We are a start-up that supplies fire brigades with equipment for high-rise and hillside fires that crews can't reach from the ground.
We need an unmanned helicopter that carries extinguishing rounds to the fire and launches them at it.

1. Carry 100 kg of payload, half on each side. Either side must also fly loaded alone, with 50 kg.
2. Launch two dry-powder rounds forwards. Each needs a tube of 59 mm bore and 64 mm outside diameter, with at least 800 mm of clear bore. The bought release unit clamps round the tube and takes 28 V at 2 A.
3. Stay in the air for two hours with full payload before it needs more energy.
4. Fly from streets and yards: everything that turns must stay within a circle of 4.5 m.
5. Travel in a panel van with its blades off, in a space 2.6 m long, 1.2 m wide and 1.9 m high.
6. Weigh no more than 200 kg with empty tubes and no fuel or other payload, so that four people can lift it in.
7. Work outdoors from -20 to 50 °C.
8. Land on hard ground at 0.5 m/s, fully loaded and with no help from the rotor, without bending anything.
9. We expect to buy 30 a year. The first go to brigades for trials as soon as they can fly, and we'll want to change details after that.
10. This is a premium product. Reliability comes before price, but we can't pay for tooling that only large numbers would repay.
11. The maker is a small machining and fabrication shop. It can't lay up composites, and its lathe takes pieces up to 500 mm long.

## Design

**What the loads ask for**

1. I size for 300 kg at take-off: 158 kg empty with tubes, 100 kg of payload, about 40 kg of fuel and a little spare. At 0.5 m/s the legs should stop it in about 14 mm, which is about 4 g. I use 4 g for what hangs on the frame too.

2. Hover sets the power. A 4 m disc has 12.57 m², so the air goes down at √(2943 / (2 × 1.225 × 12.57)) = 9.8 m/s. That is 29 kW in theory, or 41 kW at an assumed efficiency of 0.7.

3. Two hours at 41 kW is 82 kWh. Batteries at 0.2 kWh/kg would weigh 410 kg, so it burns petrol. I choose a bought 48 kW two-stroke with its generator and starter.

**Lifting 300 kg inside 4.5 m**

4. A single 4 m rotor needs a tail rotor beyond its tips. That breaks both the 4.5 m circle and the 2.6 m van. Two rotors turning opposite ways on one mast cancel their torque, and the body can end 1,335 mm behind the mast.

5. The hubs are 460 mm apart. With both rotors on their 5.5° stops and the blades coned 1.5°, the tips' centre lines keep 460 - 244 - 139 = 77 mm. Blade thickness, pitch and bending take some of that. At 17° collective plus 7° cyclic pitch the upper blade's rear edge hangs 108 × sin 24° = 44 mm lower. The bending must be worked out before release; if it uses up the rest, the stops must close in.

6. Each hub teeters on two pins. A free teeter can't trim 50 kg on one side: 490 N × 0.446 m = 219 N m, with 250 kg hanging about 0.75 m under the hubs, would need 219 / (2,453 × 0.75) = 0.12, or 7°, which is past the stops. Two polyurethane blocks under each yoke add an estimated 150 N m a degree or more. As the blocks turn with the rotor, each hub passes on half of that on average. With 32 N m a degree from the hanging weight, the trim takes about 219 / (2 × 75 + 32) = 1.2°.

**Blades without composites**

7. A solid aluminium section of 140 mm chord would weigh 1,611 mm² × 1.75 m × 2,700 kg/m³ = 7.6 kg and balance at 42 % of its chord, too far back to be safe from flutter. I use an extruded 6061 nose 45 mm deep, with 0.4 mm skins on foam behind it. This blade weighs about 4.15 kg and balances near a quarter chord.

8. At 700 rpm it pulls 4.15 kg × 1.0 m × (73.3 rad/s)² = 22 kN. The nose has about 450 mm² left at a bolt hole, so it sees 49 MPa. Two 10 mm bolts in double shear see 70 MPa. Both are from the steady pull: bending that changes with each turn comes on top, so the root's fatigue life has to be calculated before flight. A roller thrust bearing rated 50 kN takes the pull in each grip, and needle bearings take the bending.

**One engine, two opposite shafts**

9. A 13-tooth bevel pinion between two 52-tooth wheels turns them opposite ways with no extra gears. Its load is shared: 164 N m at a mean radius of 22.9 mm is 7.2 kN, or 3.6 kN a mesh. The teeth are straight and are milled on a dividing plate.

10. The engine lies under the gearbox to keep the body short. An 8 mm pitch toothed belt, 36 mm wide, spans 399 mm and reduces 6,160 to 2,800 rpm. The gears make that 700 rpm.

| Place | Needed | Available |
|---|---|---|
| Clutch | 74 N m | 120 N m |
| Freewheel | 164 N m | 300 N m |
| Each rotor in hover | 280 N m | 318 N m |

The freewheel lets the rotors run on if the engine stops.

**Steering the upper rotor past the lower one**

11. Links up the outside would have to pass through the lower head on another turning ring. Instead, the upper rotor's swashplate hangs under the gearbox and works two rods inside the mast.

12. Three servos of 20 N m, 32 N m at peak, move each swashplate by 35 mm arms. Blade twisting needs an estimated 90 N a servo, and each gives 571 N. If all three push at their peak, each rod carries 3 × 914 / 2 × 43 / 22 = 2.7 kN. A 10 mm tube 1,050 mm long buckles at 0.8 kN. A guide at half height raises that to about 3.2 kN. If two servos push against the third, one rod sees 3.1 kN, which leaves almost nothing in hand and must be tested. The drivers must therefore hold the upper rotor's three servos to 20 N m: 3.1 × 20 / 32 = 1.9 kN.

13. The inner shaft is about 1 m long and the lathe takes 500 mm. It is welded from a turned foot, a 55 × 5 mm tube and a turned head, then tempered and ground as one.

**Frame, legs and payload rails**

14. The frame is TIG-welded grade 2 titanium tube. Aluminium would lose its temper beside every weld, and steel is 1.7 times as heavy.

15. The legs are tempered 42CrMo4 tube, 30 × 1.6 mm. At 4 g each takes 2,943 N at 195 mm from its socket: 574 N m / 963 mm³ = 596 MPa, which this steel springs back from.

16. Each payload rail is held by triangles of 16 mm tube. With 50 kg at 4 g, one strut taking the whole share carries 2.2 kN, or 33 MPa.

**A plastic shell on a metal frame**

17. The shell is 2 mm ASA, vacuum-formed. Over ±35 K the 1,167 mm rear panels grow 3.5 mm more than the titanium. Their 18 mm holes round the 16 mm tail spars give way by only 1 mm, so up to 2.2 mm is left for the screws at the front end. The 10 mm holes there, under wide washers, allow 2.5 mm. That leaves 0.3 mm for making and none for sun on the shell at 50 °C, so the spar holes must become lengthwise slots. The top cover splits at the mast, so it comes off with the rotors on.

**Supply and leads**

18. A 28 V bus with a buffer battery feeds separately fused circuits. Both release units share a 5 A fuse and draw 4 A. No cable crosses a turning joint.

**Making**

- Frame and outriggers: tube sawn, bent and notched; plates laser-cut; all welded.
- Gearbox, hubs and controls: turned and milled, mostly 7075. Gears are case-hardened and ground on their seats.
- Blades: extruded nose, sawn edge strip, rolled skins, sawn foam, milled root plates, all bonded.
- Shell and fins: vacuum-formed. Tailplanes, blade tips and small covers: printed in nylon powder, so details can change after the trials.
- Tanks: rotation-moulded polyethylene.
- Bought: engine, clutch, belt, freewheel, bearings, seals, servos, rod ends, radiator, pumps, autopilot, battery, release units.

**Assembly and service**

1. Weld the frame; bolt in the skids.
2. Build the gearbox and bolt it in.
3. Fit servos, swashplates, hubs, rods and links.
4. Raise the engine from below; fit the belt and push in its idler.
5. Fit radiator, tanks, electrics and harness.
6. Close the shell; add tail, exhaust, outriggers and launch tubes.
7. Bolt on the blades, which are balanced in pairs before their tips are bonded in, then track them.

The belt's idler is reached with the rear top cover off. The power board is under the belly, behind a cover that drops off.

**Check against the brief**

| Need | Verdict |
|---|---|
| 100 kg, 50 kg a side | Missed on the top rails' free ends: 50 kg there at 4 g gives 308 MPa at the left rear, 531 MPa at the right front and 770 MPa at the right rear, over the 275 MPa yield. Elsewhere to be tested, above all in the launch rack: the rounds hang 62 mm outboard and so pull the top rail outwards with 1,960 × 62 / 145 = 838 N. If the rear hanger takes all of that, 212 mm from the tie, the rail sees 349 MPa. Both top rails must be grade 5 titanium, 25 × 2.5 mm: 392 N m / 906 mm³ = 433 MPa at the right rear, against a yield of about 830 MPa. The model that follows has none of the changes asked for in these notes yet; the rails, the spar slots, the servo limit, the stop switch, the crew's radio stop, the battery's heating mat and the choice between a stronger engine and 90 kg on hot days all hold up its release |
| One side alone | To be tested; 1.2° of teeter by estimate |
| Two rounds | Met in size and supply: 59 mm bore, 64 mm outside, 894 mm clear, 28 V. The launch itself is to be tested, once you have told us the rounds' recoil and the glued breech plugs are sized for it |
| Two hours | To be tested. Two 25 l tanks hold 37 kg; at 17 kg/h that is 2.2 h |
| 4.5 m circle | Met: 4.0 m |
| Van | Met: 2.30 × 1.01 × 1.72 m |
| 200 kg empty | Met on the 158 kg budget; the metal blades may bring it to 166 kg, to be weighed |
| -20 to 50 °C | Missed at full load. At 50 °C hover needs 43.5 kW and the rotors get about 41.5 kW, so payload drops by about 10 kg. To keep 100 kg the engine must give at least 48 × 43.5 / 41.5 = 50.3 kW, and may weigh more; or would the brigades accept 90 kg on such days? Either would only just hover, and that at the assumed efficiency of 0.7, so the hover power must be measured before choosing, and climbing needs some on top. Below 0 °C the buffer battery must be warmed before it can take charge, so it needs a heating mat fed from the bus. Engine cooling at 50 °C isn't shown: the radiator must be matched to the engine's heat in hover. Rain on the electrics is to be tested |
| Landing at 0.5 m/s | To be tested; legs at 596 MPa if all four share the load. One skid touching first is still to be calculated |
| 30 a year, early trials | To be tested on the first units; no press or injection tools |
| Premium price | Not costed; the extrusion die and the moulds need quotes, spread over 30 a year. Reliability is open until the lives of engine, belt, gears and bearings are known |
| Shop limits | Met for lay-up and turning: no lay-up, and the long shaft's two turned ends are each under 250 mm; the tube between them is sawn and ground. Grinding the welded shaft, about 1 m long, is not settled: the shop must have a grinder that takes it, or send it out |

Other weak spots: the exhaust's support arm would bend at about 5.5 g, before the legs do. The ground stop button lies inside the rotor circle, so it serves only while the clutch is open and the blades stand still. With the rotors turning, the engine is stopped by radio. A red button there still draws a hand under the blades: a plain two-pole isolating switch, for the engine and the release units, must replace it, and the ground crew must carry a radio stop outside the circle, which the autopilot ignores in flight.

design.py (build123d, millimetres) builds the pieces and their assembly, and ends with product, the parts list, where each made piece names the folder of its shop programs. Its other words: bodies: what moves as one, the first standing still; joins: how the copies of a body hold; joints: a tree, each at 0 in the pose drawn; stops: copies that meet at the end of a range; loops: pins that close a linkage; couples: gears, screws, belts and cables; cables: drawn only; order: each copy with the way it comes from, and how far; show: about six seconds of the product at work; bends: pressed aside as the other moves; carries: the load of its use; yearly: how many are made in a year; spec: the ratings, loads, sizes and flows of such a product; drives: what moves each axis; tools: tool points with their payload; balances: it walks, flies, swims or balances; tolerances: datums, sizes and fits that matter, by piece. Part 1 of 5:

FILE: design.py
"""Coaxial unmanned firefighting helicopter. Origin on the ground under the mast, nose towards +x, left side towards +y."""

import functools
import math
from bisect import bisect
from collections import defaultdict
from contextlib import contextmanager
from dataclasses import dataclass

from build123d import *


# ---- Rotors
LOWER_HUB_Z, UPPER_HUB_Z, ROTOR_R = 1170, 1630, 2000
LOWER_AZIMUTH, UPPER_AZIMUTH, LOWER_TEETER, UPPER_TEETER = -66, -111.5, 1, 1.4
PRECONE, BLADE_PITCH, MOST_PITCH, MOST_CYCLIC = 1.5, 8, 17, 7
TEETER_STOP = 5.5  # metal meets metal, with 77 left between the two rotors' tips
# Two springs under each yoke, 150 to 225 N m a degree, let the hubs carry an offset load: 50 kg on one rail teeters them 1 degree, and full cyclic stays short of the stops
HUB_SPRING, SPRING_R, SPRING_SQUEEZE, WING_T, WING_RIM = (25, 50, 30), 66, 2, 15, 1.5  # along the blades, across them and free height
CHORD, THICKNESS, PITCH_AXIS = 140, 0.12, 32  # NACA 0012; the axis lies 32 behind the leading edge
# The blade has a solid nose and a tail of thin skins on foam, and so balances at a quarter of its chord
BLADE_FROM, BLADE_TO, SPAR_W, SKIN_FROM, CORE_TO, SKIN_TO, BLADE_SKIN, SKIN_R, BOND = 320, 1930, 45, 35, 132, 136.5, 0.4, 700, 0.1
ROOT_FROM, ROOT_TO, ROOT_EDGE, ROOT_TAPER, ROOT_CHORD = 180, 450, 1.2, 180, (4, 60, 104)  # chord: front edge, rear edge in the fork and at its widest
TIP_SCREWS, TIP_MOUTHS, TIP_WALL, TIP_TONGUE, TIP_DRAIN, LIMITER = (22, 36), (35, 51), 5, 25, 85, (4.3, 6, 9, 1)  # a screw's sleeve: bore, body, flange and its height
BLADE_BOLTS, FORK_GAP, FORK_FLAT, GRIP_D, GRIP_FLAT, GRIP_NECK = (193, 233), 30, 25, 76, 32, 62
GRIP_FROM, NECK_TO, GRIP_FLOOR, FORK_FROM, GRIP_TO, HORN_SCREWS, HORN_FLAT, HORN_T, HORN_PLAY = 89, 100, 170, 176, 246, (112, 136), 35.5, 14, 0.12
YOKE_END, YOKE_HALF, YOKE_H, YOKE_WINDOW = 78, 58, 54, (52, 46)
GRIP_BEARINGS, INNER_BEARING, SPINDLE_BEARING, GRIP_SEAL = (91, 146), (30, 47, 17), (25, 42, 17), (35, 47, 7)  # NA 4906 and NA 4905 take the blade's bending
RING_GRIP = 0.025  # of their inner rings on the spindle
THRUST_Z, THRUST_BEARING, THRUST_NUT, END_FLOAT = 113, (30, 52, 16), (50, 16), 0.1  # an 81206 between the needle bearings takes its pull of 22 kN
SPINDLE_THREAD, SPINDLE_LOCK_X, GRIP_THREAD, GRIP_THREAD_TO, GRIP_NUT_FROM, GRIP_LOCK_Z, NIPPLE_Z = 30, 65, 55, 103, 83, 95.5, 140
BUSH_FLANGE, SIDE_PLAY = 0.95, 0.3  # the blades' pull draws each cheek of the yoke in by up to 0.2
TRUNNION_D, TRUNNION_FLAT, TRUNNION_H, TRUNNION_NECK, NECK_D, STOP_LAND = 101.2, YOKE_WINDOW[1] - BUSH_FLANGE - SIDE_PLAY, 46, 14, 84, 7
MAST_D, MAST_WALL, MAST_SEAT, MAST_BORE, OUTER_SHAFT_D, FOOT_SEAT, FOOT_BORE = 55, 5, 50, 40, 70, 56, 46
MAST_PILOT, MAST_RELIEF, HEAD_WEB = 55.5, 54.8, (-50, 20)  # the tube in its socket, and above the steady bearing; the head is solid under its keys
KEY, COLLAR_KEY = (8, 7, 4), (6, 6, 3.5)  # DIN 6885: width, height, depth in the shaft
STEADY_BEARING, STEADY_Z = (55, 72, 9), 43  # 6811 2RS

# ---- Pitch controls
LEVER, BALL_W, EYE_D, STUD = 9.8, 12, 18, 28  # a lever's thickness; a rod end's ball width, eye and length
ROD_X, ROD_Y, PIVOT_Y, LINK_Y, ROCKER_Z, ARCH_H, ARCH_SCREW_R = 9, 8, 30, 73, 37, 67, 37.5
LINK_X = ROD_X + BALL_W + LEVER
LINK_R, LINK_ANGLE = math.hypot(LINK_X, LINK_Y), math.degrees(math.atan2(LINK_Y, LINK_X))
SHORT_LINK, LONG_LINK, LINK_NUT = 60, 90, 15  # between ball centres; from a ball's centre to the barrel
SWASH_Z, SWASH_BALL, SLEEVE_D, SWASH_BEARING = 150, 90, 75, (120, 136, 8)  # from the gearbox's centre
SWASH_LUG_Z, SWASH_ARM_R, SWASH_ARM_Z, SWASH_HUB_SCREW_R, SWASH_RING_SCREW_R = 25, 100, 2, 53.5, 73
SWASH_PLAY = 0.16  # the ball, coated with PTFE, still slides in frost
SCISSOR_ANGLE, SCISSOR_HINGE_R, SCISSOR_BALL_R, SCISSOR_ARM, SCISSOR_LINK = 60, 53, 63, 40, 42
COLLAR_Z, COLLAR_H, COLLAR_D, SPRING_COLLAR_D = 207, 21, 88, NECK_D
SERVO_ANGLES, SERVO_ARM, SERVO_SIZE, SERVO_SIDE, SERVO_FOOT = (0, 120, 240), 35, (97, 60, 40), 16, 10.8
SERVO_SHAFT, SERVO_HEX, HEX_PLAY, ARM_SLIT, ARM_JAWS, PINCH_R = 16, 12, 0.14, 2, 16, 15  # each arm's pinch screw closes the play on its shaft's hexagon
SERVO_R, SERVO_THROW, COLLECTIVE, SWASH_TILT = SWASH_ARM_R + SERVO_ARM, 42, 12, 9
SERVO_HOLES = [(x, SERVO_SIDE + y) for x in (-65, 16) for y in (7, 53)]
DECK_Z, DECK_T, DECK_SCREWS = 66, 6, [(65, turn + step) for turn in SERVO_ANGLES for step in (-20, -48)]

# ---- Gearbox and belt
GEAR_Z, MODULE, PINION_TEETH, WHEEL_TEETH, FACE_W, TOOTH_SHIFT, BACKLASH = 905, 4, 13, 52, 26, 0.35, 0.2
CONE = MODULE * math.hypot(PINION_TEETH, WHEEL_TEETH) / 2
WEB_Z, FLANGE_Z, WHEEL_BORE, WHEEL_SCREW_R = 30, 38, 72, 47
CASE_H, CASE_BORE, CASE_D, COVER_D, COVER_SCREW_R, INPUT_X, INPUT_SCREW = 94, 216, 228, 252, 118, 126, 31
MAST_BEARING, MAST_BEARINGS, MAST_SEAL = (70, 100, 16), (50, 72), (75, 100, 10)  # 71914
COVER_NECK, NECK_PORT, VENT_PORT = 108, (326, 93), (86, 88, 58)  # the port between seal and bearings: angle and height; that in the cone: radius, angle and height
SEALING_RINGS, SPOT_FACES, SPOT_DEPTH = {8: (11.5, 1), 12: (15.5, 1.5)}, {8: 14, 12: 18}, 0.6  # DIN 7603, by thread: outside and thickness
PINION_BEARING, PINION_BEARINGS, PINION_SEAL = (30, 55, 17), (112, 150), (38, 55, 7)  # 32006
GROOVE_W, GROOVE_H, COVER_GROOVE, SHAFT_GROOVE, HOUSING_GROOVE, SLEEVE_GROOVE = 2.65, 1.5, 42, 96, 119, 6  # for O-rings of 2; where each begins
FOOT_X, FOOT_Y, FOOT_T = 85, 128, 14
BELT_PITCH, BELT_W, BELT_TEETH, SMALL_TEETH, LARGE_TEETH, PULLEY_X, PULLEY_W = 8, 36, 166, 40, 88, -182, 40
BELT_BACK, BELT_SLACK, PULLEY_WASHER = 1.6, 8, (21, 50, 6)  # the belt goes on slack by a tooth, which the idler takes up; the washer is DIN 6340
GROOVE_R, GROOVE_DEPTH, GROOVE_EDGE, BELT_TOOTH_R, BELT_TOOTH_H, CORD_LINE = 2.7, 3.55, 0.8, 2.55, 3.38, 0.7  # ISO 13050 H8M
SMALL_R, LARGE_R = (teeth * BELT_PITCH / math.tau for teeth in (SMALL_TEETH, LARGE_TEETH))
BELT_SPAN = (BELT_PITCH * (2 * BELT_TEETH - SMALL_TEETH - LARGE_TEETH) - 2 * BELT_SLACK) / 8
BELT_CENTRES = BELT_SPAN + math.sqrt(BELT_SPAN ** 2 - (LARGE_R - SMALL_R) ** 2 / 2)
BELT_LEAN = math.degrees(math.asin((LARGE_R - SMALL_R) / BELT_CENTRES))
CRANK_Z, IDLER_D, IDLER_DROP, IDLER_SLOT, STRUT_RISE = GEAR_Z - BELT_CENTRES, 90, 165, (-8, 24), 102  # the slot: from the idler's place, in and out
ARM_T, ARM_BUSH = 8, (10, 25, 20, 24)  # the bush: bore, outside, lengths of its outer and inner sleeve
CRANK_D, CRANK_NOSE, CRANK_TAPER, CRANK_KEY = 30, (-56, -22), 0.1, (-39, 28)  # along the small pulley's axis: the taper's ends; the key's middle and length
OIL_SHELF, OIL_PUMP_AT, COOLER_AT, COOLER, OIL_GROMMET = (146, 290, 1.5, 12), (240, 10), (218, -88), (120, 32, 25), (225, 118)  # shelf: from, to, sheet, flange; cooler: side, core, fan
ENGINE_KW, ROTOR_RPM = 48, 700

CROSS, LONGERON, HOOP, RAIL, TIE, MID, BEAM, BRACE, LEG, SKID = (42, 5.7), (28, 2), (25, 1.5), (25, 1.2), (22, 1.2), (25, 2), (20, 1.2), (16, 1.5), (30, 1.6), (32, 1.2)  # diameter, wall
BASE_X, BASE_Y, BASE_Z, CROSS_Z, CROSS_HALF, LEG_BOLT_Y, LEG_COLLAR = 330, 225, 385, 389, 295, 264, (56, 44, 26.5)  # collar: diameter, length, flat
POST_X, RAIL_Y, RAIL_Z, MID_Z, BEAM_Y, BEAM_Z, STAY_Z, NOSE_BEAM_END = 290, 165, 865, 625, 120, 525, 680, 790
OUTRIGGER_Y, OUTRIGGER_LOW, NODE_X, STRUT_X, EAR_T, EAR_REACH = 384, 480, 54, 182, 5, 32
BRACE_FEET, STAY_FEET = (168, -140), (168, -134)  # on the low rail, front and rear; with the struts, the stays make triangles of each outrigger
SKID_Y, SKID_TIP, SKID_KNEE, LEG_FOOT_X, LEG_KNEE_Y, HOOK_X, LAMP_Z = 490, (642, 78), 550, 400, 385, -20, 175
FORMER_T, REAR_FORMER_X, TAIL_FORMER_X, TAIL_PLATE_T, TAIL_BOX, TAIL_TRUSS = 1.5, -640, -920, 4, (186, 50, 60), (52, 585, 680)  # truss: y, lower z, upper z at the tail former
TAIL_ROD_END, TAIL_ROD_Z, TAIL_ANTENNA = -1335, 662, (-985, 752)
BEARERS, MOUNT_Y, BEARER_BOLT_Y, BEARER = (-100, 185), 110, 194, (40, 420, 15)
TANK, TANK_FROM, TANK_NECK, NECK_LEAN, TANK_WALL, STRAPS = (280, 340, 290), (355, -307), (130, 388), 15.5, 3, (54, 215)  # neck: along and above the tank's foot

# ---- Shell
SKIN, SEAM, LAP, DRAFT = 2, 1, 2.5, 3  # a cover lies LAP proud of the panel under it
NOSE_X, NOSE_SEAM_X, TAIL_X, WAIST_Z = 962, 670, -1168, 620
SILL_Z, TOP_SEAM_Z, TOP_LAP_Z, MAST_HOLE = 400, 925, 962, 224
# x, half width, belly, back, fullness above and below the waist
HULL = [(-1260, 22, 600, 676, 2.4, 2.4), (-1195, 26, 592, 680, 2.4, 2.4), (-1170, 38, 577, 689, 2.4, 2.5), (-1140, 62, 559, 700, 2.4, 2.6), (-1100, 85, 548, 711, 2.4, 2.8),
        (-950, 135, 538, 743, 2.3, 3), (-820, 172, 518, 785, 2.3, 3), (-720, 198, 487, 826, 2.4, 3), (-570, 235, 428, 895, 2.5, 3.2), (-440, 264, 384, 941, 2.8, 3.5),
        (-300, 284, 368, 974, 3, 3.8), (0, 305, 364, 994, 3.1, 4), (260, 308, 368, 980, 2.9, 3.8), (400, 300, 376, 957, 2.7, 3.4), (500, 289, 388, 933, 2.5, 3),
        (600, 271, 408, 902, 2.4, 2.7), (700, 243, 436, 862, 2.3, 2.5), (790, 202, 473, 815, 2.2, 2.3), (880, 139, 517, 752, 2.1, 2.1), (940, 70, 567, 683, 2, 2), (NOSE_X, 0, 620, 620, 2, 2)]
# Crests on the back: x, height of the top, half width there
PYLON = [(-440, 860, 10), (-335, 975, 45), (-290, 1026, 62), (-240, 1082, 76), (-200, 1106, 88), (-150, 1110, 110), (-100, 1110, 130), (-55, 1110, 159), (-10, 1110, 170),
         (30, 1110, 159), (75, 1110, 133), (125, 1110, 110), (185, 1105, 78), (215, 1074, 66), (250, 1018, 58), (290, 972, 45), (390, 870, 15)]
NOSE_RIDGE = [(600, 842, 34), (760, 835, 29), (850, 831, 25), (880, 826, 22), (905, 772, 16), (930, 690, 8), (942, 622, 2)]
TAIL_HUMP = [(-1120, 660, 12), (-1075, 722, 28), (-1050, 745, 36), (-980, 747, 44), (-900, 746, 30), (-830, 738, 10)]
CHEEK_X, CHEEK_Z, CHEEK_PROUD = (50, 290, 660), (620, 716, 975), 42
# Outlines seen from the side: x, z, corner radius
CHEEK_COVER = [(52, 652, 70), (540, 632, 120), (632, 745, 50), (470, 890, 110), (52, 895, 50)]
CHEEK_OPENING = [(92, 688, 45), (520, 670, 80), (578, 745, 30), (455, 850, 80), (92, 858, 40)]
ARCH = [(-384, 360, 0), (-372, 424, 15), (-236, 424, 15), (-150, 598, 70), (36, 602, 5), (36, 641, 14), (72, 641, 14), (72, 602, 5), (190, 603, 70), (256, 424, 15), (372, 424, 15), (384, 360, 0)]
LEFT_SLOTS, RIGHT_SLOTS, SLOT_W = [((-362, 845), (-402, 745)), ((-412, 605), (-412, 480))], [((-405, 731), (-353, 738))], 18
TAIL_VENT = ((-965, 560), (-1045, 569), 10)  # under the left tailplane: its ends and width
CHIN_SLOT, RIDGE_SLOT, BLISTER = (462, 521, 48, 19), (705, 812, 18, 8), (450, 466)  # slots: from, to, width, corner radius
ARCH_SEAM, SEAM_W, SEAM_DEPTH = [(-256, 412, 0), (-158, 611, 83), (199, 616, 83), (274, 412, 0)], 2, 0.6
FLANK_SEAMS = {1: ((-150, 650), (-150, 820)), -1: ((-245, 660), (-245, 760))}
# Screws: x, z
CHEEK_SCREWS, TOP_SCREWS = [(600, 748), (370, 872), (72, 784), (330, 660)], [(45, 943), (405, 941), (-25, 943), (-195, 945)]
PYLON_SCREW, SEAM_LUG, LUG_GLUE = (-15, 1076), (-27, 24, 24), 0.15  # the lug: from, to, height
SHELL_WASHER, FLOATING_HOLE = (5.3, 15, 1), 10  # a panel may move 2.5 each way on the frame, for its making and its growth with heat
# Tabs of the formers: angle from the back, and whether they point forward (1) or aft (-1)
NOSE_TABS, RIB_TABS = [(22, -1), (80, 1), (112, -1), (152, 1)], [(44, 1), (52, -1), (76, -1), (84, 1)]
STAY_X, STAY_TABS = -236, [(-85, -1)]
REAR_TABS, TAIL_TABS, TAB_REACH, TAB_W = [(24, 1), (108, 1), (158, 1)], [(42, -1), (112, -1)], 19, 20

# ---- Tail, exhaust, radiator, rack
TAIL_Z, FIN_Y, FIN_T, FIN_SKIN, FIN_EDGE, GLUE_LINE = 620, 480, 14, 1.2, 0.9, 0.16
FIN = [(-1179, 318), (-990, 318), (-941, 612), (-1013, 974), (-1188, 924), (-1184, 612)]  # x, z
FIN_BEVELS = (13, 32, 32, 16, 38, 38)  # width of the bevel at the edge after each corner
FIN_SCREWS, SPARS, SPAR = (-990, -1050, -1115), (-1020, -1080), (16, 2)
TAILPLANE = [(50, -1135, -770, 46), (150, -1145, -835, 36), (215, -1150, -878, 30), (FIN_Y - FIN_T / 2, -1170, -952, 27)]  # y, trailing edge, leading edge, thickness
EXHAUST_D, EXHAUST_KNEE, EXHAUST_WAY, TAIL_PIPE_D = 45, (20, -340, 575), (-1, -0.09, -0.052), 35
SILENCER_D, SILENCER_FROM, SILENCER_L, SILENCER_CONE, SHIELD_R, SHIELD_SCREWS = 127, 345, 340, 40, 72, (22, 305)
SLING, SLING_X, SLING_END, SLING_DROP = (12, 1.5), -527, 434, 48
SHIELD_T, SHIELD_L, SHIELD_HALF, INNER_SHIELD = 0.8, 330, 52, (0.5, -50, 66)  # the inner one: sheet, start and half height
RADIATOR_AT, RADIATOR_SLOPE, RADIATOR = (-420, 0, 320), 18.5, (600, 340, 44)
HANGERS, HANGER_T, LAUNCH_D, LAUNCH_X, LAUNCH_Y, LAUNCH_Z, RELEASE_X, RAIL_BAND_X = (-158, 208), 24, 64, (-420, 488), -446, (465, 344), -62, -65

# ---- Electrics
TRAY_LUGS, BOX_X, BOX, BUS_VOLTS = (245, 292), 290, (130, 264, 76), 28
BOARD, BOARD_R, BOARD_HOLE, BOARD_HOLES = (104, 172, 1.6), 4, 5.3, [(x, y) for x in (-46, 46) for y in (-80, 80)]
STANDOFF, PLUG_X, MASTER_AT, STOP_AT = (7.1, 14), 39, (400, 116), (-56, -10)  # the stop button lies by the tail grip: aft of the radiator's eye, and below it

STRETCH, HUB_PLAY = 0.97, 0.04  # a rubber bore over what it grips; a keyed hub on its shaft
COARSE = {3: 0.5, 4: 0.7, 5: 0.8, 6: 1, 8: 1.25, 10: 1.5, 12: 1.75, 16: 2}
ON = (Align.CENTER, Align.CENTER, Align.MIN)
X, Y, Z = Vector(1, 0, 0), Vector(0, 1, 0), Vector(0, 0, 1)


# ======== Features

def sin(degrees):
    return math.sin(math.radians(degrees))


def cos(degrees):
    return math.cos(math.radians(degrees))


def polar(r, angle, z=0):
    return Vector(r * cos(angle), r * sin(angle), z)


def circle_of(r, count, start=0, z=0):
    return [polar(r, start + 360 * k / count, z) for k in range(count)]


def at(origin, way=Z, across=None):
    """A place whose z axis runs along way, with its x axis towards across."""
    way = Vector(way).normalized()
    return Plane(origin, z_dir=way, x_dir=None if across is None else Vector(across) - way * way.dot(Vector(across))).location


def point(place, *xyz):
    return (place * Pos(*xyz)).position


def heading(place, way=Z):
    return point(place, way) - place.position


def section(corners, edge=0.5):
    """Half section of a turned piece from (radius, z) corners. Square outer corners are chamfered by edge, or by a third number."""
    points = [Vector(c[0], c[1]) for c in corners]
    sense = sum(a.cross(b).Z for a, b in zip(points, points[1:] + points[:1]))
    cut = []
    for k, (corner, here) in enumerate(zip(corners, points)):
        before, after = (points[k - 1] - here).normalized(), (points[(k + 1) % len(points)] - here).normalized()
        size = corner[2] if len(corner) > 2 else edge
        square = here.X > 0 and abs(before.dot(after)) < 0.1 and after.cross(before).Z * sense > 0
        cut += [here + before * size, here + after * size] if square and size else [here]
    return Plane.XZ * Face(Wire.make_polygon(cut))


def groove(r, z, depth=GROOVE_H):
    """Corners of an O-ring's groove in a face of radius r, upward from z."""
    return [(r, z, 0), (r - depth, z), (r - depth, z + GROOVE_W), (r, z + GROOVE_W, 0)]


def ring_section(bore, outside, length, edge=0.5):
    return section([(bore / 2, 0), (outside / 2, 0), (outside / 2, length), (bore / 2, length)], edge)


def outline(corners, plane=Plane.XY):
    """A face from (x, y, corner radius) corners."""
    face = Face(Wire.make_polygon([c[:2] for c in corners]))
    for corner in corners:
        if len(corner) > 2 and corner[2]:
            face = face.fillet_2d(corner[2], [face.vertices().sort_by_distance(corner[:2])[0]])
    return plane * (face if face.normal_at().Z > 0 else -face)


def round_inside(radius):
    """Rounds the inside corners of the sketch being built to the radius that a cutter leaves."""
    offset(amount=radius)
    offset(amount=-radius)


def drilled(start, way, d, depth, mode=Mode.SUBTRACT):
    """A round hole from start along way."""
    with Locations(at(start, way)):
        Cylinder(d / 2, depth, align=ON, mode=mode)


def boss(start, way, d, length):
    drilled(start, way, d, length, Mode.ADD)


def tapped(start, way, d, depth, pitch=None):
    """A blind thread, drilled two pitches deeper."""
    pitch = pitch or COARSE[d]
    drilled(start, way, d, depth)
    drilled(start, way, round(d - pitch + 0.01, 1), depth + 2 * pitch)


def block(x0, x1, y0, y1, z0, z1, mode=Mode.ADD):
    with Locations(((x0 + x1) / 2, (y0 + y1) / 2, (z0 + z1) / 2)):
        Box(abs(x1 - x0), abs(y1 - y0), abs(z1 - z0), mode=mode)


def key_seat(d, z, length, angle=0, size=KEY):
    """A DIN 6885 seat in a shaft along z."""
    width, _, depth = size
    face = at(polar(d / 2 - depth, angle, z), polar(1, angle), Z) * slot_face(length, width)
    extrude(face, depth + 2, mode=Mode.SUBTRACT)


def keyway_depth(size):
    """How far a hub's keyway reaches beyond its bore."""
    return size[1] - size[2] + 0.3


def slot_face(length, width):
    with BuildSketch() as slot:
        SlotOverall(length, width)
    return slot.sketch


def make_ring(bore, outside, length, edge=0.5):
    with BuildPart() as ring:
        revolve(ring_section(bore, outside, length, edge), Axis.Z)
    return ring.part


# ======== Standard parts

def make_cap_screw(d, length):
    head, key = {3: (5.5, 2.5), 4: (7, 3), 5: (8.5, 4), 6: (10, 5), 8: (13, 6), 10: (16, 8), 12: (18, 10)}[d]
    with BuildPart() as screw:
        revolve(section([(0, -length), (d / 2, -length), (d / 2, 0), (head / 2, 0, 0), (head / 2, d), (0, d)], d / 10), Axis.Z)
        with BuildSketch(Plane.XY.offset(d)):
            RegularPolygon(key / 2, 6, major_radius=False)
        extrude(amount=-0.55 * d, mode=Mode.SUBTRACT)
    return screw.part


def make_button_screw(d, length):
    head, high, key = {5: (9.5, 2.75, 3), 6: (10.5, 3.3, 4)}[d]
    with BuildPart() as screw:
        revolve(section([(0, -length), (d / 2, -length), (d / 2, 0), (head / 2, 0, 0), (head / 2, 0.15 * high), (0.42 * head, 0.55 * high), (0.24 * head, high), (0, high)], d / 10), Axis.Z)
        with BuildSketch(Plane.XY.offset(high)):
            RegularPolygon(key / 2, 6, major_radius=False)
        extrude(amount=-0.6 * high, mode=Mode.SUBTRACT)
    return screw.part


def make_shoulder_screw(d, length):
    """ISO 7379; the thread is the next size under the shoulder."""
    core, tail, head, high, key = {8: (6, 9, 13, 5.5, 4), 10: (8, 13, 16, 7, 5)}[d]
    with BuildPart() as screw:
        revolve(section([(0, -length - tail), (core / 2, -length - tail), (core / 2, -length), (d / 2 - 0.01, -length, 0), (d / 2 - 0.01, 0), (head / 2, 0, 0), (head / 2, high), (0, high)]), Axis.Z)
        with BuildSketch(Plane.XY.offset(high)):
            RegularPolygon(key / 2, 6, major_radius=False)
        extrude(amount=-0.6 * high, mode=Mode.SUBTRACT)
    return screw.part


def nipple(d, sunk, flats, high, corners, bore):
    """A threaded stub under a hexagon on z = 0; corners are those of what stands on it."""
    with BuildPart() as piece:
        revolve(section([(0, -sunk), (d / 2, -sunk), (d / 2, 0), (corners[0][0], 0), *corners, (0, corners[-1][1])]), Axis.Z)
        with BuildSketch():
            RegularPolygon(flats / 2, 6, major_radius=False)
        extrude(amount=high)
        Hole(bore / 2, 40)
    return piece.part


def make_grease_nipple():
    return nipple(6, 5.5, 7, 3, [(2.2, 3), (2.2, 5.5), (3.25, 7.5), (3.25, 8.5), (2, 10.5)], 2)


HOSE_NIPPLE = 22


def make_hose_nipple(d, sunk, hose):
    return nipple(d, sunk, d + 4, 5, [(hose / 2, 5), (hose / 2, 15), (hose / 2 + 0.6, 15), (hose / 2 - 0.2, HOSE_NIPPLE)], hose - 2)


def make_nut(d, flats, high, collar=0):
    with BuildPart() as nut:
        with BuildSketch():
            RegularPolygon(flats / 2, 6, major_radius=False)
        extrude(amount=high)
        if collar:
            boss((0, 0, high), Z, 0.94 * flats, collar)
        drilled((0, 0, 0), Z, d, high + collar)
    return nut.part


def make_collar_nut(d, shank, sunk, body, high):
    """A clinch, rivet or bonded nut: its body on z = 0 and its shank below."""
    with BuildPart() as nut:
        Cylinder(body / 2, high, align=ON)
        boss((0, 0, 0), -Z, shank, sunk)
        drilled((0, 0, -sunk), Z, d, sunk + high)
    return nut.part


def make_key(size, length):
    with BuildPart() as key:
        extrude(slot_face(length, size[0]), size[1])
    return key.part


def make_bearing_ring(bore, outside, wide, outer):
    """The outer ring of a rolling bearing, or its inner ring with the room that the rolling parts sweep."""
    mid, deep = (bore + outside) / 4, (outside - bore) / 2
    race = [(mid + 0.2 * deep, 0.25 * wide), (mid + 0.32 * deep, 0.5 * wide), (mid + 0.2 * deep, 0.75 * wide)]
    if outer:
        corners = [(outside / 2, 0), (race[0][0], 0, 0), *race, (race[0][0], wide, 0), (outside / 2, wide)]
    else:
        land = mid - 0.2 * deep
        corners = [(bore / 2, 0), (land, 0, 0), (land, 0.1 * wide), *((r - 0.04, z) for r, z in race), (land, 0.9 * wide), (land, wide, 0), (bore / 2, wide)]
    with BuildPart() as ring:
        revolve(section(corners), Axis.Z)
    return ring.part


def make_thrust_washer(housing):
    """The housing washer of a roller thrust bearing, or its shaft washer with the room that the rollers sweep."""
    bore, outside, high = THRUST_BEARING
    if housing:
        return make_ring(bore + 2, outside, 4.25)
    with BuildPart() as washer:
        revolve(section([(bore / 2 + 1, 4.29), (outside / 2 - 1, 4.29), (outside / 2 - 1, high - 4.25), (outside / 2 - 0.2, high - 4.25), (outside / 2 - 0.2, high), (bore / 2, high),
                         (bore / 2, high - 4.25), (bore / 2 + 1, high - 4.25)], 0.3), Axis.Z)
    return washer.part


def make_lip_seal(shaft, outside, wide):
    with BuildPart() as seal:
        revolve(section([(outside / 2, 0), (outside / 2, wide), (shaft / 2 + 1.5, wide), (shaft / 2, 0.35 * wide), (shaft / 2, 0.2 * wide), (shaft / 2 + 3, 0.2 * wide, 0),
                         (shaft / 2 + 3.5, wide - 2), (outside / 2 - 2, wide - 2), (outside / 2 - 2, 0)]), Axis.Z)
    return seal.part


def make_flanged_bush():
    with BuildPart() as bush:
        revolve(section([(7, -8), (8, -8), (8, 0), (11, 0), (11, BUSH_FLANGE), (7, BUSH_FLANGE)], 0), Axis.Z)
    return bush.part


def make_limiter():
    bore, body, flange, high = LIMITER
    with BuildPart() as sleeve:
        revolve(section([(bore / 2, -TIP_WALL), (body / 2, -TIP_WALL), (body / 2, 0), (flange / 2, 0), (flange / 2, high), (bore / 2, high)], 0), Axis.Z)
    return sleeve.part


def make_tube_plug(d, wall):
    with BuildPart() as plug:
        revolve(section([(0, -12), ((d / 2 - wall) / STRETCH, -12, 1), ((d / 2 - wall) / STRETCH, 0), (d / 2, 0, 0), (d / 2, 4, 2), (0, 4)]), Axis.Z)
    return plug.part


def make_grommet():
    with BuildPart() as grommet:
        revolve(section([(17, -2), (23, -2), (23, 0, 0), (20, 0), (20, 3), (23, 3, 0), (23, 5), (17, 5)]), Axis.Z)
    return grommet.part


def make_o_ring(bore, cord):
    with BuildPart() as ring:
        Torus((bore + cord) / 2, cord / 2)
    return ring.part


def make_rod_end():
    with BuildPart() as eye:
        Cylinder(EYE_D / 2, 6.75, rotation=(90, 0, 0))
        chamfer(eye.edges().filter_by(GeomType.CIRCLE), 1)
        revolve(section([(0, -STUD), (3, -STUD), (3, -7, 0), (0, -7)]), Axis.Z)
        Sphere(6.38, rotation=(90, 0, 0), mode=Mode.SUBTRACT)
    return eye.part


def make_rod_end_ball():
    with BuildPart() as ball:
        Sphere(6.35, rotation=(90, 0, 0))
        boss((0, -BALL_W / 2, 0), Y, 8.5, BALL_W)
        Box(20, BALL_W, 20, mode=Mode.INTERSECT)
        drilled((0, -BALL_W / 2, 0), Y, 6, BALL_W)
    return ball.part


def make_set_screw(d, length):
    with BuildPart() as screw:
        revolve(section([(0, -length), (d / 2, -length, d / 8), (d / 2, 0), (0, 0)]), Axis.Z)
        with BuildSketch():
            RegularPolygon(d / 4, 6, major_radius=False)
        extrude(amount=-0.4 * length, mode=Mode.SUBTRACT)
    return screw.part


def make_shaft_collar():
    with BuildPart() as collar:
        revolve(ring_section(TIE[0] + 0.04, 40, 15), Axis.Z)
        drilled((0, 0, 7.5), X, 6, 20)
    return collar.part


def make_insert():
    with BuildPart() as insert:
        revolve(section([(2.5, -7), (3, -7), (3, 0), (2.5, 0)], 0), Axis.Z)
    return insert.part

# ======== Gearbox: pieces lie about the gears' common apex

def involute_gap(module, teeth, shift, play, radius):
    """Half the angle, in radians, of a 20 degree involute tooth space at a radius."""
    pressure = math.radians(20)
    roll = math.acos(min(module * teeth / 2 * math.cos(pressure) / radius, 1))
    return (math.pi / 2 - 2 * shift * math.tan(pressure) + play / module) / teeth - math.tan(pressure) + pressure + math.tan(roll) - roll


def bevel_cone(teeth):
    """Along the pitch cone and out of it, in the plane y = 0."""
    s = MODULE * teeth / 2 / CONE
    return Vector(s, 0, math.sqrt(1 - s * s)), Vector(math.sqrt(1 - s * s), 0, -s)


def bevel_flank(teeth, shift, count=8):
    """One flank of a tooth space on the back cone, from the root to just past the tip: (across, above the pitch line)."""
    virtual = teeth / bevel_cone(teeth)[0].Z
    pitch = MODULE * virtual / 2
    radii = [pitch + MODULE * (shift - 1.2 + 2.35 * k / count) for k in range(count + 1)]
    return [(r * math.sin(a := involute_gap(MODULE, virtual, shift, BACKLASH, r)), r * math.cos(a) - pitch) for r in radii]


def bevel_gap(teeth, shift):
    """A tooth space, tapering towards the apex."""
    along, out = bevel_cone(teeth)
    ends = []
    for size in (0.7, 1.06):
        left, right = ([(along * CONE + out * h + Y * w * side) * size for w, h in bevel_flank(teeth, shift)] for side in (1, -1))
        flanks = [Edge.make_spline(points, parameters=list(range(len(points)))) for points in (left, right[::-1])]
        top = [left[-1], left[-1] + out * 2, right[-1] + out * 2, right[-1]]
        ends.append(Wire([flanks[0], *(Edge.make_line(a, b) for a, b in zip(top, top[1:])), flanks[1], Edge.make_line(right[0], left[0])]))
    return Solid.make_loft(ends, ruled=True)


def bevel_tips(teeth, shift):
    """(radius, z) of the tooth tips at toe and heel."""
    along, out = bevel_cone(teeth)
    heel = along * CONE + out * MODULE * (1 + shift)
    return [(round(heel.X * size, 2), round(heel.Z * size, 2)) for size in (1 - FACE_W / CONE, 1)]


def wheel_section():
    toe, heel = bevel_tips(WHEEL_TEETH, -TOOTH_SHIFT)
    return section([(WHEEL_BORE / 2, WEB_Z), (toe[0] - 3, WEB_Z), (*toe, 0), (*heel, 0), (heel[0], FLANGE_Z), (WHEEL_BORE / 2, FLANGE_Z)])


def make_bevel_wheel():
    with BuildPart() as wheel:
        revolve(wheel_section(), Axis.Z)
        gap = bevel_gap(WHEEL_TEETH, -TOOTH_SHIFT)
        with PolarLocations(0, WHEEL_TEETH):
            add(gap, mode=Mode.SUBTRACT)
        with PolarLocations(WHEEL_SCREW_R, 6):
            Hole(4.5, 50)
        with PolarLocations(62, 6, 30):
            Hole(8, 50)
    return wheel.part


def pinion_section():
    toe, heel = bevel_tips(PINION_TEETH, TOOTH_SHIFT)
    seat, end = PINION_BEARING[0] / 2, PULLEY_W - PULLEY_X
    return section([(0, toe[1]), (*toe, 0), (*heel, 0), (heel[0], heel[1] + 2.5, 0), (22, heel[1] + 2.5), (19, heel[1] + 5.5), (19, PINION_BEARINGS[0]),
                    (seat, PINION_BEARINGS[0]), (seat, end), (8.8, end), (8.8, end + 3), (10, end + 3, 0), (10, end + 25 + PULLEY_WASHER[2], 1), (0, end + 25 + PULLEY_WASHER[2])])


def make_bevel_pinion():
    with BuildPart() as pinion:
        revolve(pinion_section(), Axis.Z)
        gap = bevel_gap(PINION_TEETH, TOOTH_SHIFT)
        with PolarLocations(0, PINION_TEETH):
            add(gap, mode=Mode.SUBTRACT)
        key_seat(PINION_BEARING[0], PULLEY_W / 2 - PULLEY_X, 36)
    return pinion.part


FOOT_Z = RAIL_Z + 12.5 + 6 - GEAR_Z
FEET = [(x, y) for x in (FOOT_X, -FOOT_X) for y in (FOOT_Y, -FOOT_Y)]
COVER_SCREWS = circle_of(COVER_SCREW_R, 6, 30)
INPUT_SCREWS = [(a, b) for a in (INPUT_SCREW, -INPUT_SCREW) for b in (INPUT_SCREW, -INPUT_SCREW)]
OIL_PORTS = [(0, 32), (-10, -10), (10, -36)]  # filler, sight glass, suction: y and z on the case's front
NECK_R = MAST_SEAL[1] / 2 + 7
OIL_INLET = at(polar(NECK_R - SPOT_DEPTH, *NECK_PORT), polar(1, NECK_PORT[0]))  # oil is fed in at the top cover's port, and drained at the bottom cover's
VENT = Pos(polar(*VENT_PORT))  # behind the wheel, out of the oil that its rim throws; the bottom cover's is plugged


def make_gear_case():
    with BuildPart() as case:
        for feet, z, high in (([], -CASE_H / 2, CASE_H), (FEET, FOOT_Z, FOOT_T)):
            with BuildSketch(Plane.XY.offset(z)):
                Circle(CASE_D / 2)
                with Locations(COVER_SCREWS):
                    Circle(8)
                with Locations((-INPUT_X / 2, 0)):
                    RectangleRounded(INPUT_X, 92, 4)
                with Locations((COVER_SCREW_R / 2, 0)):
                    RectangleRounded(COVER_SCREW_R, 48, 3)
                for x, y in feet:
                    with Locations(Location((x * 0.8, y * 0.8), math.degrees(math.atan2(y, x)))):
                        SlotOverall(0.4 * math.hypot(x, y) + 30, 30)
                round_inside(10.5)
            extrude(amount=high)
        Hole(CASE_BORE / 2, CASE_H)
        chamfer([edge for edge in case.edges().filter_by(GeomType.CIRCLE) if abs(edge.radius - CASE_BORE / 2) < 0.01], 1)
        with Locations(FEET):
            Hole(5.5, CASE_H)
        for hole in COVER_SCREWS:
            for side in (1, -1):
                tapped(hole + Z * side * CASE_H / 2, -Z * side, 6, 15)
        drilled((-INPUT_X, 0, 0), X, 68, 30)
        for y, z in INPUT_SCREWS:
            tapped((-INPUT_X, y, z), X, 6, 14)
        for y, z in OIL_PORTS:
            drilled((COVER_SCREW_R, y, z), -X, 12, 14)
    return case.part


def make_gear_cover():
    seat, (low, high), wide, face = MAST_BEARING[1] / 2, MAST_BEARINGS, MAST_BEARING[2], CASE_H / 2
    spigot = CASE_BORE / 2 - 0.03
    with BuildPart() as cover:
        revolve(section([(seat, low), (101, low), (101, 40), (spigot, 40), *groove(spigot, COVER_GROOVE), (spigot, face), (COVER_D / 2, face),
                         (COVER_D / 2, face + 8), (104, face + 8), (72, DECK_Z), (NECK_R, DECK_Z), (NECK_R, COVER_NECK), (seat, COVER_NECK), (seat, high), (seat - 4, high), (seat - 4, low + wide), (seat, low + wide)]), Axis.Z)
        with Locations(COVER_SCREWS):
            Hole(3.3, 80)
        for r, angle in DECK_SCREWS:
            tapped(polar(r, angle, DECK_Z), -Z, 5, 9)
        for port, d in ((OIL_INLET, 8), (VENT, 12)):
            drilled(port.position, heading(port), SPOT_FACES[d], 10)
            drilled(port.position, -heading(port), d, 9)
    return cover.part


def make_input_housing():
    seat, (inner, outer), wide = PINION_BEARING[1] / 2, PINION_BEARINGS, PINION_BEARING[2]
    with BuildPart() as housing:
        revolve(section([(seat, inner), (33.98, inner), *groove(33.98, HOUSING_GROOVE), (33.98, INPUT_X), (52, INPUT_X), (52, INPUT_X + 10), (34, INPUT_X + 10), (34, 176), (seat, 176), (seat, outer), (seat - 3, outer),
                         (seat - 3, inner + wide), (seat, inner + wide)]), Axis.Z)
        with Locations(INPUT_SCREWS):
            Hole(3.3, 200)
    return housing.part


# The spacers set the bearings' preload; the shims that trim it, and the mesh, aren't drawn

def make_pinion_spacer():
    return make_ring(PINION_BEARING[0] + 0.1, 36, PINION_BEARINGS[1] - PINION_BEARINGS[0] - PINION_BEARING[2])


def make_seal_sleeve():
    bore, outside, length = PINION_BEARING[0] / 2 + 0.05, PINION_SEAL[0] / 2, -PULLEY_X - PINION_BEARINGS[1] - PINION_BEARING[2]
    with BuildPart() as sleeve:
        revolve(section([(bore, 0), (outside, 0), (outside, length), (bore, length), *groove(bore, SLEEVE_GROOVE, -GROOVE_H)[::-1]]), Axis.Z)
    return sleeve.part


def make_mast_spacer():
    return make_ring(OUTER_SHAFT_D + 0.1, 78, MAST_BEARINGS[1] - MAST_BEARINGS[0] - MAST_BEARING[2])


def make_swash_sleeve():
    return make_ring(OUTER_SHAFT_D + 0.1, SLEEVE_D, COLLAR_Z - MAST_BEARINGS[1] - MAST_BEARING[2])


def make_oil_plug(d=12, sunk=9):
    with BuildPart() as plug:
        revolve(section([(0, -sunk), (d / 2, -sunk), (d / 2, 0), (d / 2 + 2.5, 0), (d / 2 + 2.5, 3), (0, 3)]), Axis.Z)
        with BuildSketch(Plane.XY.offset(3)):
            RegularPolygon(d / 4, 6, major_radius=False)
        extrude(amount=2 - sunk, mode=Mode.SUBTRACT)
    return plug.part


def make_vent_plug():
    """A standpipe under a cap."""
    with BuildPart() as plug:
        revolve(section([(3, -9), (6, -9), (6, 0), (7, 0), (7, 30), (8.5, 30), (8.5, 40, 2), (0, 40), (0, 28), (3, 28)]), Axis.Z)
        with BuildSketch():
            RegularPolygon(7.5, 6, major_radius=False)
            Circle(3, mode=Mode.SUBTRACT)
        extrude(amount=6)
    return plug.part


def make_sealing_ring(d):
    return make_ring(d + 0.2, *SEALING_RINGS[d], 0)


# A pump draws the oil from the case's foot and sends it through a fan cooler to the top bearings

OIL_SHELF_Z, OIL_SHELF_Y = RAIL_Z + HOOP[0] / 2, RAIL_Y + 7
COOLER_SCREWS = [(x, y) for x in (-52, 52) for y in (-52, 52)]
OIL_PUMP_STUBS = [((-38, 0, 10), -X, 10, 18), ((0, 0, 0), -Z, 7, 22)]  # inlet, then outlet: foot, way, diameter, length
COOLER_STUBS = [((COOLER[0] / 2, 38, 20), X, 7, 18), ((-43, COOLER[0] / 2, 20), Y, 7, 18)]


def oil_shelf_holes():
    screws = [(cx + x, cy + y, 5.5) for (cx, cy), spots in ((OIL_PUMP_AT, UNIT_SCREWS), (COOLER_AT, COOLER_SCREWS)) for x, y in spots]
    return [*screws, (*OIL_PUMP_AT, 14), (*COOLER_AT, COOLER[0] - 8), (*OIL_GROMMET, 40)]


def make_oil_shelf():
    start, end, thick, flange = OIL_SHELF
    with BuildPart() as shelf:
        with BuildSketch(Plane.XZ):
            for inset, mode in ((0, Mode.ADD), (thick, Mode.SUBTRACT)):
                radius = 2 * thick - inset
                add(outline([(start + inset, inset, radius), (end - inset, inset, radius), (end - inset, flange), (start + inset, flange)]), mode=mode)
        extrude(amount=OIL_SHELF_Y, both=True)
        for x, y, d in oil_shelf_holes():
            drilled((x, y, 0), Z, d, thick)
    return shelf.part


def make_oil_pump():
    with BuildPart() as pump:
        block(-38, 38, -32, 32, 0, 18)
        boss((-38, 0, 32), X, 46, 76)
        for stub in OIL_PUMP_STUBS:
            boss(*stub)
        for x, y in UNIT_SCREWS:
            drilled((x, y, 0), Z, 5, 10)
    return pump.part


def make_oil_cooler():
    side, core, fan = COOLER
    with BuildPart() as cooler:
        Box(side, side, core + fan, align=ON)
        fillet(cooler.edges().filter_by(Axis.Z), 4)
        drilled((0, 0, core), Z, side - 6, fan)
        with BuildSketch(Plane.XY.offset(core + fan)):
            Circle(20)
            for angle in (45, 135):
                Rectangle(side, 5, rotation=angle)
        extrude(amount=-4)
        with GridLocations(8, 0, 12, 1):
            Box(5.5, 88, core, align=ON, mode=Mode.SUBTRACT)
        for stub in COOLER_STUBS:
            boss(*stub)
        for x, y in COOLER_SCREWS:
            drilled((x, y, 0), Z, 5, 10)
    return cooler.part


# ======== Rotor shafts. The lathe takes 500 at most, so the inner one is welded from three, then tempered and ground as one

BOTTOM_TURN = -2 * math.degrees(math.atan2(ROD_Y, ROD_X))  # brings the bottom rockers under the same two push rods
BOTTOM_AZIMUTH = UPPER_AZIMUTH + BOTTOM_TURN + LINK_ANGLE
TOOTH_STEP = 360 / WHEEL_TEETH
TOP_WHEEL_TURN, BOTTOM_WHEEL_TURN = (180 - LOWER_AZIMUTH + TOOTH_STEP / 2) % TOOTH_STEP, (180 + BOTTOM_AZIMUTH) % TOOTH_STEP
HUB_RISE = LOWER_HUB_Z - GEAR_Z
LOWER_KEY_Z, UPPER_KEY_Z, BOTTOM_KEY_Z = COLLAR_Z + 32, -20, COLLAR_Z + 11
MAST_FROM, MAST_TO, COLLAR_DROP = GEAR_Z - WEB_Z - 40, UPPER_HUB_Z - 80, TRUNNION_H / 2 + TRUNNION_NECK + COLLAR_H


def wheel_flange():
    """The corners that both shafts share, from the wheel's register to the O-ring under the sleeve."""
    register = WHEEL_BORE / 2 - 0.01
    return [(register, WEB_Z), (register, FLANGE_Z), (55, FLANGE_Z), (55, FLANGE_Z + 9), (39, FLANGE_Z + 9), (39, MAST_BEARINGS[0]), (OUTER_SHAFT_D / 2, MAST_BEARINGS[0]),
            *groove(OUTER_SHAFT_D / 2, SHAFT_GROOVE)]


def thread_end(d, start, length):
    """Corners of a relief and a thread of 1.5 pitch."""
    return [(d / 2, start - 2, 0), (d / 2 - 1.2, start - 2), (d / 2 - 1.2, start + 1), (d / 2, start + 1, 0), (d / 2, start + length, 1)]


def make_outer_shaft():
    top = HUB_RISE + TRUNNION_H / 2
    with BuildPart() as shaft:
        revolve(section([(MAST_D / 2 + 1, WEB_Z), *wheel_flange(), *thread_end(OUTER_SHAFT_D, top, 14), (MAST_D / 2 + 1, top + 14)]), Axis.Z)
        with PolarLocations(WHEEL_SCREW_R, 6, TOP_WHEEL_TURN):
            Hole(4, 50)
        for angle in (0, 180):
            key_seat(OUTER_SHAFT_D, LOWER_KEY_Z, 50, angle)
    return shaft.part


def make_mast_foot():
    """Its bore lets the rod guide pass, once the mast is tempered."""
    top, socket, pilot = COLLAR_Z + COLLAR_H, GEAR_Z - MAST_FROM, MAST_PILOT / 2 + 0.02
    with BuildPart() as shaft:
        revolve(section([(pilot, WEB_Z), *wheel_flange(), (OUTER_SHAFT_D / 2, COLLAR_Z - 1), (FOOT_SEAT / 2, COLLAR_Z - 1), *thread_end(FOOT_SEAT, top, 10), (FOOT_BORE / 2, top + 10),
                         (FOOT_BORE / 2, 150, 0), (26, 140), (26, socket, 0), (pilot, socket)]), Axis.Z)
        with PolarLocations(WHEEL_SCREW_R, 6, BOTTOM_WHEEL_TURN):
            Hole(4, 50)
        key_seat(FOOT_SEAT, BOTTOM_KEY_Z - 1, 14, size=COLLAR_KEY)
    return shaft.part


PILOT_TO, RELIEF_FROM = 46, LOWER_HUB_Z + STEADY_Z + 14 - MAST_FROM
MAST_STEPS = [(MAST_PILOT, 0, PILOT_TO), (MAST_D, PILOT_TO, RELIEF_FROM), (MAST_RELIEF, RELIEF_FROM, MAST_TO - MAST_FROM)]  # diameter, from, to
ROD_HOLES = [(side * ROD_X, -side * (ROD_Y + 2)) for side in (1, -1)]


def make_mast_tube():
    bore = MAST_D / 2 - MAST_WALL
    with BuildPart() as mast:
        revolve(section([(bore, 0), *((d / 2, z) for d, *ends in MAST_STEPS for z in ends), (bore, MAST_TO - MAST_FROM)], 0), Axis.Z)
    return mast.part


def make_mast_head():
    top, joint, spigot, bore = TRUNNION_H / 2, MAST_TO - UPPER_HUB_Z, MAST_D / 2 - MAST_WALL - 0.1, MAST_BORE / 2
    with BuildPart() as shaft:
        revolve(section([(0, HEAD_WEB[0]), (bore, HEAD_WEB[0]), (bore, joint - 20, 0), (spigot, joint - 20), (spigot, joint), (MAST_RELIEF / 2, joint), (MAST_RELIEF / 2, -COLLAR_DROP),
                         (MAST_SEAT / 2, -COLLAR_DROP), *thread_end(MAST_SEAT, top, 10), (bore, top + 10, 0), (bore, HEAD_WEB[1]), (0, HEAD_WEB[1])]), Axis.Z)
        for x, y in ROD_HOLES:
            drilled((x, y, top + 10), -Z, 16, top + 30 - joint)
        for angle in (0, 180):
            key_seat(MAST_SEAT, UPPER_KEY_Z, 50, angle)
    return shaft.part


MAST_NUT_LOCK, FOOT_NUT_LOCK, STEADY_NUT_LOCK = polar(MAST_SEAT / 2, 45, 5), polar(FOOT_SEAT / 2, 45, 5), polar(OUTER_SHAFT_D / 2, 45, TRUNNION_H / 2 + 8)  # where a set screw bears on the thread


def radial(spot):
    return Vector(spot.X, spot.Y).normalized()


def shaft_nut(d, outside, lock, high=10):
    with BuildPart() as nut:
        revolve(ring_section(d, outside, high), Axis.Z)
        for hole in circle_of(outside / 2, 4, 0, high / 2):
            drilled(hole, -radial(hole), 4, 2.5)
        drilled(lock - radial(lock), radial(lock), 5, (outside - d) / 2 + 2)
    return nut.part


def make_mast_nut():
    return shaft_nut(MAST_SEAT, 62, MAST_NUT_LOCK)


def make_foot_nut():
    return shaft_nut(FOOT_SEAT, FOOT_SEAT + 10, FOOT_NUT_LOCK)


def make_steady_nut():
    low, seat = TRUNNION_H / 2, (STEADY_BEARING[1] + 0.05) / 2
    with BuildPart() as nut:
        revolve(section([(OUTER_SHAFT_D / 2, low), (41, low), (41, STEADY_Z + 9.5), (seat, STEADY_Z + 9.5), (seat, STEADY_Z), (33.5, STEADY_Z, 0), (33.5, STEADY_Z - 2, 0), (seat - 0.5, STEADY_Z - 2),
                         (seat - 0.5, STEADY_Z - 6), (OUTER_SHAFT_D / 2, STEADY_Z - 6, 0)]), Axis.Z)
        for hole in circle_of(41, 4, 0, low + 9):
            drilled(hole, -radial(hole), 6, 2.5)
        drilled(STEADY_NUT_LOCK - radial(STEADY_NUT_LOCK), radial(STEADY_NUT_LOCK), 5, 8)
    return nut.part


# ======== Belt drive

def pulley_grooves(teeth):
    """The round grooves of an 8M pulley, each blending into the rim at both edges."""
    rim = teeth * BELT_PITCH / math.tau - CORD_LINE
    middle, edge, apart = rim - GROOVE_DEPTH + GROOVE_R, rim - GROOVE_EDGE, GROOVE_R + GROOVE_EDGE
    angle = math.degrees(math.acos((middle ** 2 + edge ** 2 - apart ** 2) / (2 * middle * edge)))
    pivot, crest = polar(edge, angle), polar(rim, angle)
    flank = pivot + (X * middle - pivot) * GROOVE_EDGE / apart
    left = [flank, pivot + (flank + crest - pivot * 2).normalized() * GROOVE_EDGE, crest, crest + X * 2]
    right = [Vector(p.X, -p.Y) for p in left]
    arcs = [Edge.make_three_point_arc(*points) for points in (left[:3], right[:3], (left[0], X * (rim - GROOVE_DEPTH), right[0]))]
    groove = Face(Wire([*arcs, *Wire.make_polygon([*left[2:], *right[:1:-1]], close=False).edges()]))
    return [Rot(0, 0, 360 * k / teeth) * groove for k in range(teeth)]

def make_large_pulley():
    rim = LARGE_R - CORD_LINE
    with BuildPart() as pulley:
        revolve(section([(rim - 8, 0), (rim, 0), (rim, PULLEY_W), (25.02, PULLEY_W), (25.02, PULLEY_W - 6), (rim - 8, PULLEY_W - 6)]), Axis.Z)
        extrude(pulley_grooves(LARGE_TEETH), PULLEY_W, dir=Z, mode=Mode.SUBTRACT)
        with PolarLocations(33, 6):
            Hole(3.3, 50)
        with PolarLocations(72, 6, 30):
            Hole(23, 50)
    return pulley.part


def make_small_pulley():
    with BuildPart() as pulley:
        revolve(ring_section(40.04, 2 * (SMALL_R - CORD_LINE), PULLEY_W), Axis.Z)
        extrude(pulley_grooves(SMALL_TEETH), PULLEY_W, dir=Z, mode=Mode.SUBTRACT)
        with PolarLocations(32, 4):
            Hole(4.5, 50)
    return pulley.part


def make_belt_flange():
    with BuildPart() as flange:
        Cylinder(SMALL_R + 6, 2, align=ON)
        Hole(20.3, 5)
        with PolarLocations(32, 4):
            Hole(4.5, 5)
    return flange.part


IDLER_R = IDLER_D / 2 + BELT_BACK


def belt_line(idler, over=0):
    """Arcs and runs at a height over the belt's cords, clockwise from the top of the large pulley: round the small one, which lies towards -x, and back behind the idler."""
    wheels = [(Vector(), LARGE_R + over), (-X * BELT_CENTRES, SMALL_R + over), (idler, over - IDLER_R), (Vector(), LARGE_R + over)]
    outward = [0, *(math.degrees(math.atan2((b - a).Y, (b - a).X) + math.acos((p - q) / (b - a).length)) for (a, p), (b, q) in zip(wheels, wheels[1:])), 0]
    arcs = []
    for (centre, r), first, last in zip(wheels, outward, outward[1:]):
        wrap = (last - first) % 360 - 360 * (r > 0)
        arcs.append(Edge.make_three_point_arc(*(centre + polar(r, first + wrap * share) for share in (0, 0.5, 1))))
    return [arcs[0], *(edge for a, b in zip(arcs, arcs[1:]) for edge in (Edge.make_line(a @ 1, b @ 0), b))]


def idler_centre():
    """The idler is pushed into the slack run until the belt is taut."""
    low, high = 0, IDLER_R
    for _ in range(24):
        push = (low + high) / 2
        centre = polar(LARGE_R + IDLER_R - push, 90 + BELT_LEAN) + polar(IDLER_DROP, 180 + BELT_LEAN)
        low, high = (push, high) if sum(edge.length for edge in belt_line(centre)) < BELT_TEETH * BELT_PITCH else (low, push)
    return centre


IDLER_AT = idler_centre()


def make_belt():
    teeth, sunk, s = [], CORD_LINE + BELT_TOOTH_H - BELT_TOOTH_R, 0
    for edge in belt_line(IDLER_AT):
        while s < edge.length and len(teeth) < BELT_TEETH:
            teeth.append(edge @ (s / edge.length) - Z.cross(edge % (s / edge.length)) * sunk)
            s += BELT_PITCH
        s -= edge.length
    with BuildPart() as belt:
        with BuildSketch():
            for over, mode in ((BELT_BACK, Mode.ADD), (-CORD_LINE, Mode.SUBTRACT)):
                make_face(belt_line(IDLER_AT, over), mode=mode)
            with Locations(teeth):
                Circle(BELT_TOOTH_R)
        extrude(amount=BELT_W, dir=Z)
    return belt.part


def make_freewheel():
    with BuildPart() as wheel:
        revolve(section([(15, 0), (40, 0), (40, PULLEY_W - 6), (25, PULLEY_W - 6), (25, PULLEY_W + 1), (15, PULLEY_W + 1)]), Axis.Z)
        block(0, 18.3, -4, 4, 0, PULLEY_W + 1, Mode.SUBTRACT)
        for hole in circle_of(33, 6, 0, PULLEY_W - 6):
            drilled(hole, -Z, 6, 14)
    return wheel.part


def crank_radius(z):
    return (CRANK_D - CRANK_TAPER * (z - CRANK_NOSE[0])) / 2


CRANK_KEY_D, CLUTCH_WEB = 28, (CRANK_NOSE[1] + 2, -8)  # the key lies parallel to the axis, as in a plain shaft of this size


def make_clutch():
    """Keyed on the crankshaft's taper, and drawn onto it by a screw through its web."""
    back, (floor, seat) = CRANK_NOSE[0], CLUTCH_WEB
    with BuildPart() as clutch:
        revolve(section([(crank_radius(back), back, 0), (72, back, 3), (72, -10, 3), (44, -10), (44, -2), (20, -2), (20, 12), (11, 12), (11, seat), (6.5, seat), (6.5, floor), (crank_radius(floor), floor)]), Axis.Z)
        block(0, CRANK_KEY_D / 2 + keyway_depth(KEY), -KEY[0] / 2, KEY[0] / 2, back, floor, Mode.SUBTRACT)
        for hole in circle_of(32, 4, 0, -2):
            drilled(hole, -Z, 8, 15)
    return clutch.part


ARM_EYE, ENGINE_LUG_X = Vector(STRUT_RISE - BELT_CENTRES, 0), (ARM_BUSH[3] - ARM_T) / 2 - INPUT_X - 10


def make_idler_arm():
    """Sits on the input housing's neck and carries the idler. Its foot takes the belt's pull from the engine, through a rubber bush."""
    (x, y, _), (inward, out) = IDLER_AT, IDLER_SLOT
    with BuildPart() as arm:
        with BuildSketch():
            Circle(52)
            add(outline([(0, -50), (0, 50), (x + 45, y - 20, 40), (x + 15, y + out + 14, 12), (x - 16, y + out + 14, 12), (x - 16, y - 24, 14), (x - 40, 20, 30),
                         (ARM_EYE.X, 16), (ARM_EYE.X, -16), (-100, -20, 30)]))
            with Locations(ARM_EYE):
                Circle(ARM_BUSH[1] / 2 + 8)
                Circle(ARM_BUSH[1] / 2, mode=Mode.SUBTRACT)
            Circle(34.15, mode=Mode.SUBTRACT)
            with Locations(INPUT_SCREWS):
                Circle(3.3, mode=Mode.SUBTRACT)
            with Locations((x, y + (inward + out) / 2)):
                SlotCenterToCenter(out - inward, 8.6, rotation=90, mode=Mode.SUBTRACT)
        extrude(amount=ARM_T)
    return arm.part


def make_arm_bush():
    bore, outside, outer, inner = (size / 2 for size in ARM_BUSH)
    half = [(outside + 0.02, outer), (outside - 1.5, outer, 0), (outside - 3, outer - 1.5, 0), (bore + 2, outer, 0), (bore + 2, inner), (bore + 0.05, inner)]
    with BuildPart() as bush:
        revolve(section(half + [(r, -z, *edge) for r, z, *edge in half[::-1]], 0.3), Axis.Z)
    return bush.part


def make_idler_post():
    with BuildPart() as post:
        revolve(section([(4.25, 0), (12, 0), (12, -PULLEY_X - INPUT_X - 18), (4.25, -PULLEY_X - INPUT_X - 18)]), Axis.Z)
    return post.part


def make_idler_roller():
    with BuildPart() as roller:
        half = [(16.05, 9.95), (12.05, 9.95), (12.05, 1), (20, 1), (20, PULLEY_W / 2 - 3), (IDLER_D / 2 - 4, PULLEY_W / 2 - 3), (IDLER_D / 2 - 4, 1), (IDLER_D / 2, 1)]
        revolve(section(half + [(r, PULLEY_W - z) for r, z in half[::-1]], 0), Axis.Z)
    return roller.part


def make_idler_hub():
    with BuildPart() as hub:
        revolve(section([(4.1, 0), (12, 0), (12, 10), (16, 10), (16, 30), (12, 30), (12, PULLEY_W), (4.1, PULLEY_W)], 0), Axis.Z)
    return hub.part


# ======== Engine, about the crankshaft: two cylinders, heads down

BEARER_Z = BASE_Z - 14 - 4
ENGINE_FOOT_Z = BEARER_Z + 30 - CRANK_Z
EXHAUST_PORT = Vector(EXHAUST_KNEE[0], -100, 500)
MANIFOLD_WAY = (Vector(EXHAUST_KNEE) - EXHAUST_PORT).normalized()
PORT, PORT_SCREWS, CARBURETTORS = at(EXHAUST_PORT, MANIFOLD_WAY, X), [(36, 0), (-36, 0)], (30, 140)
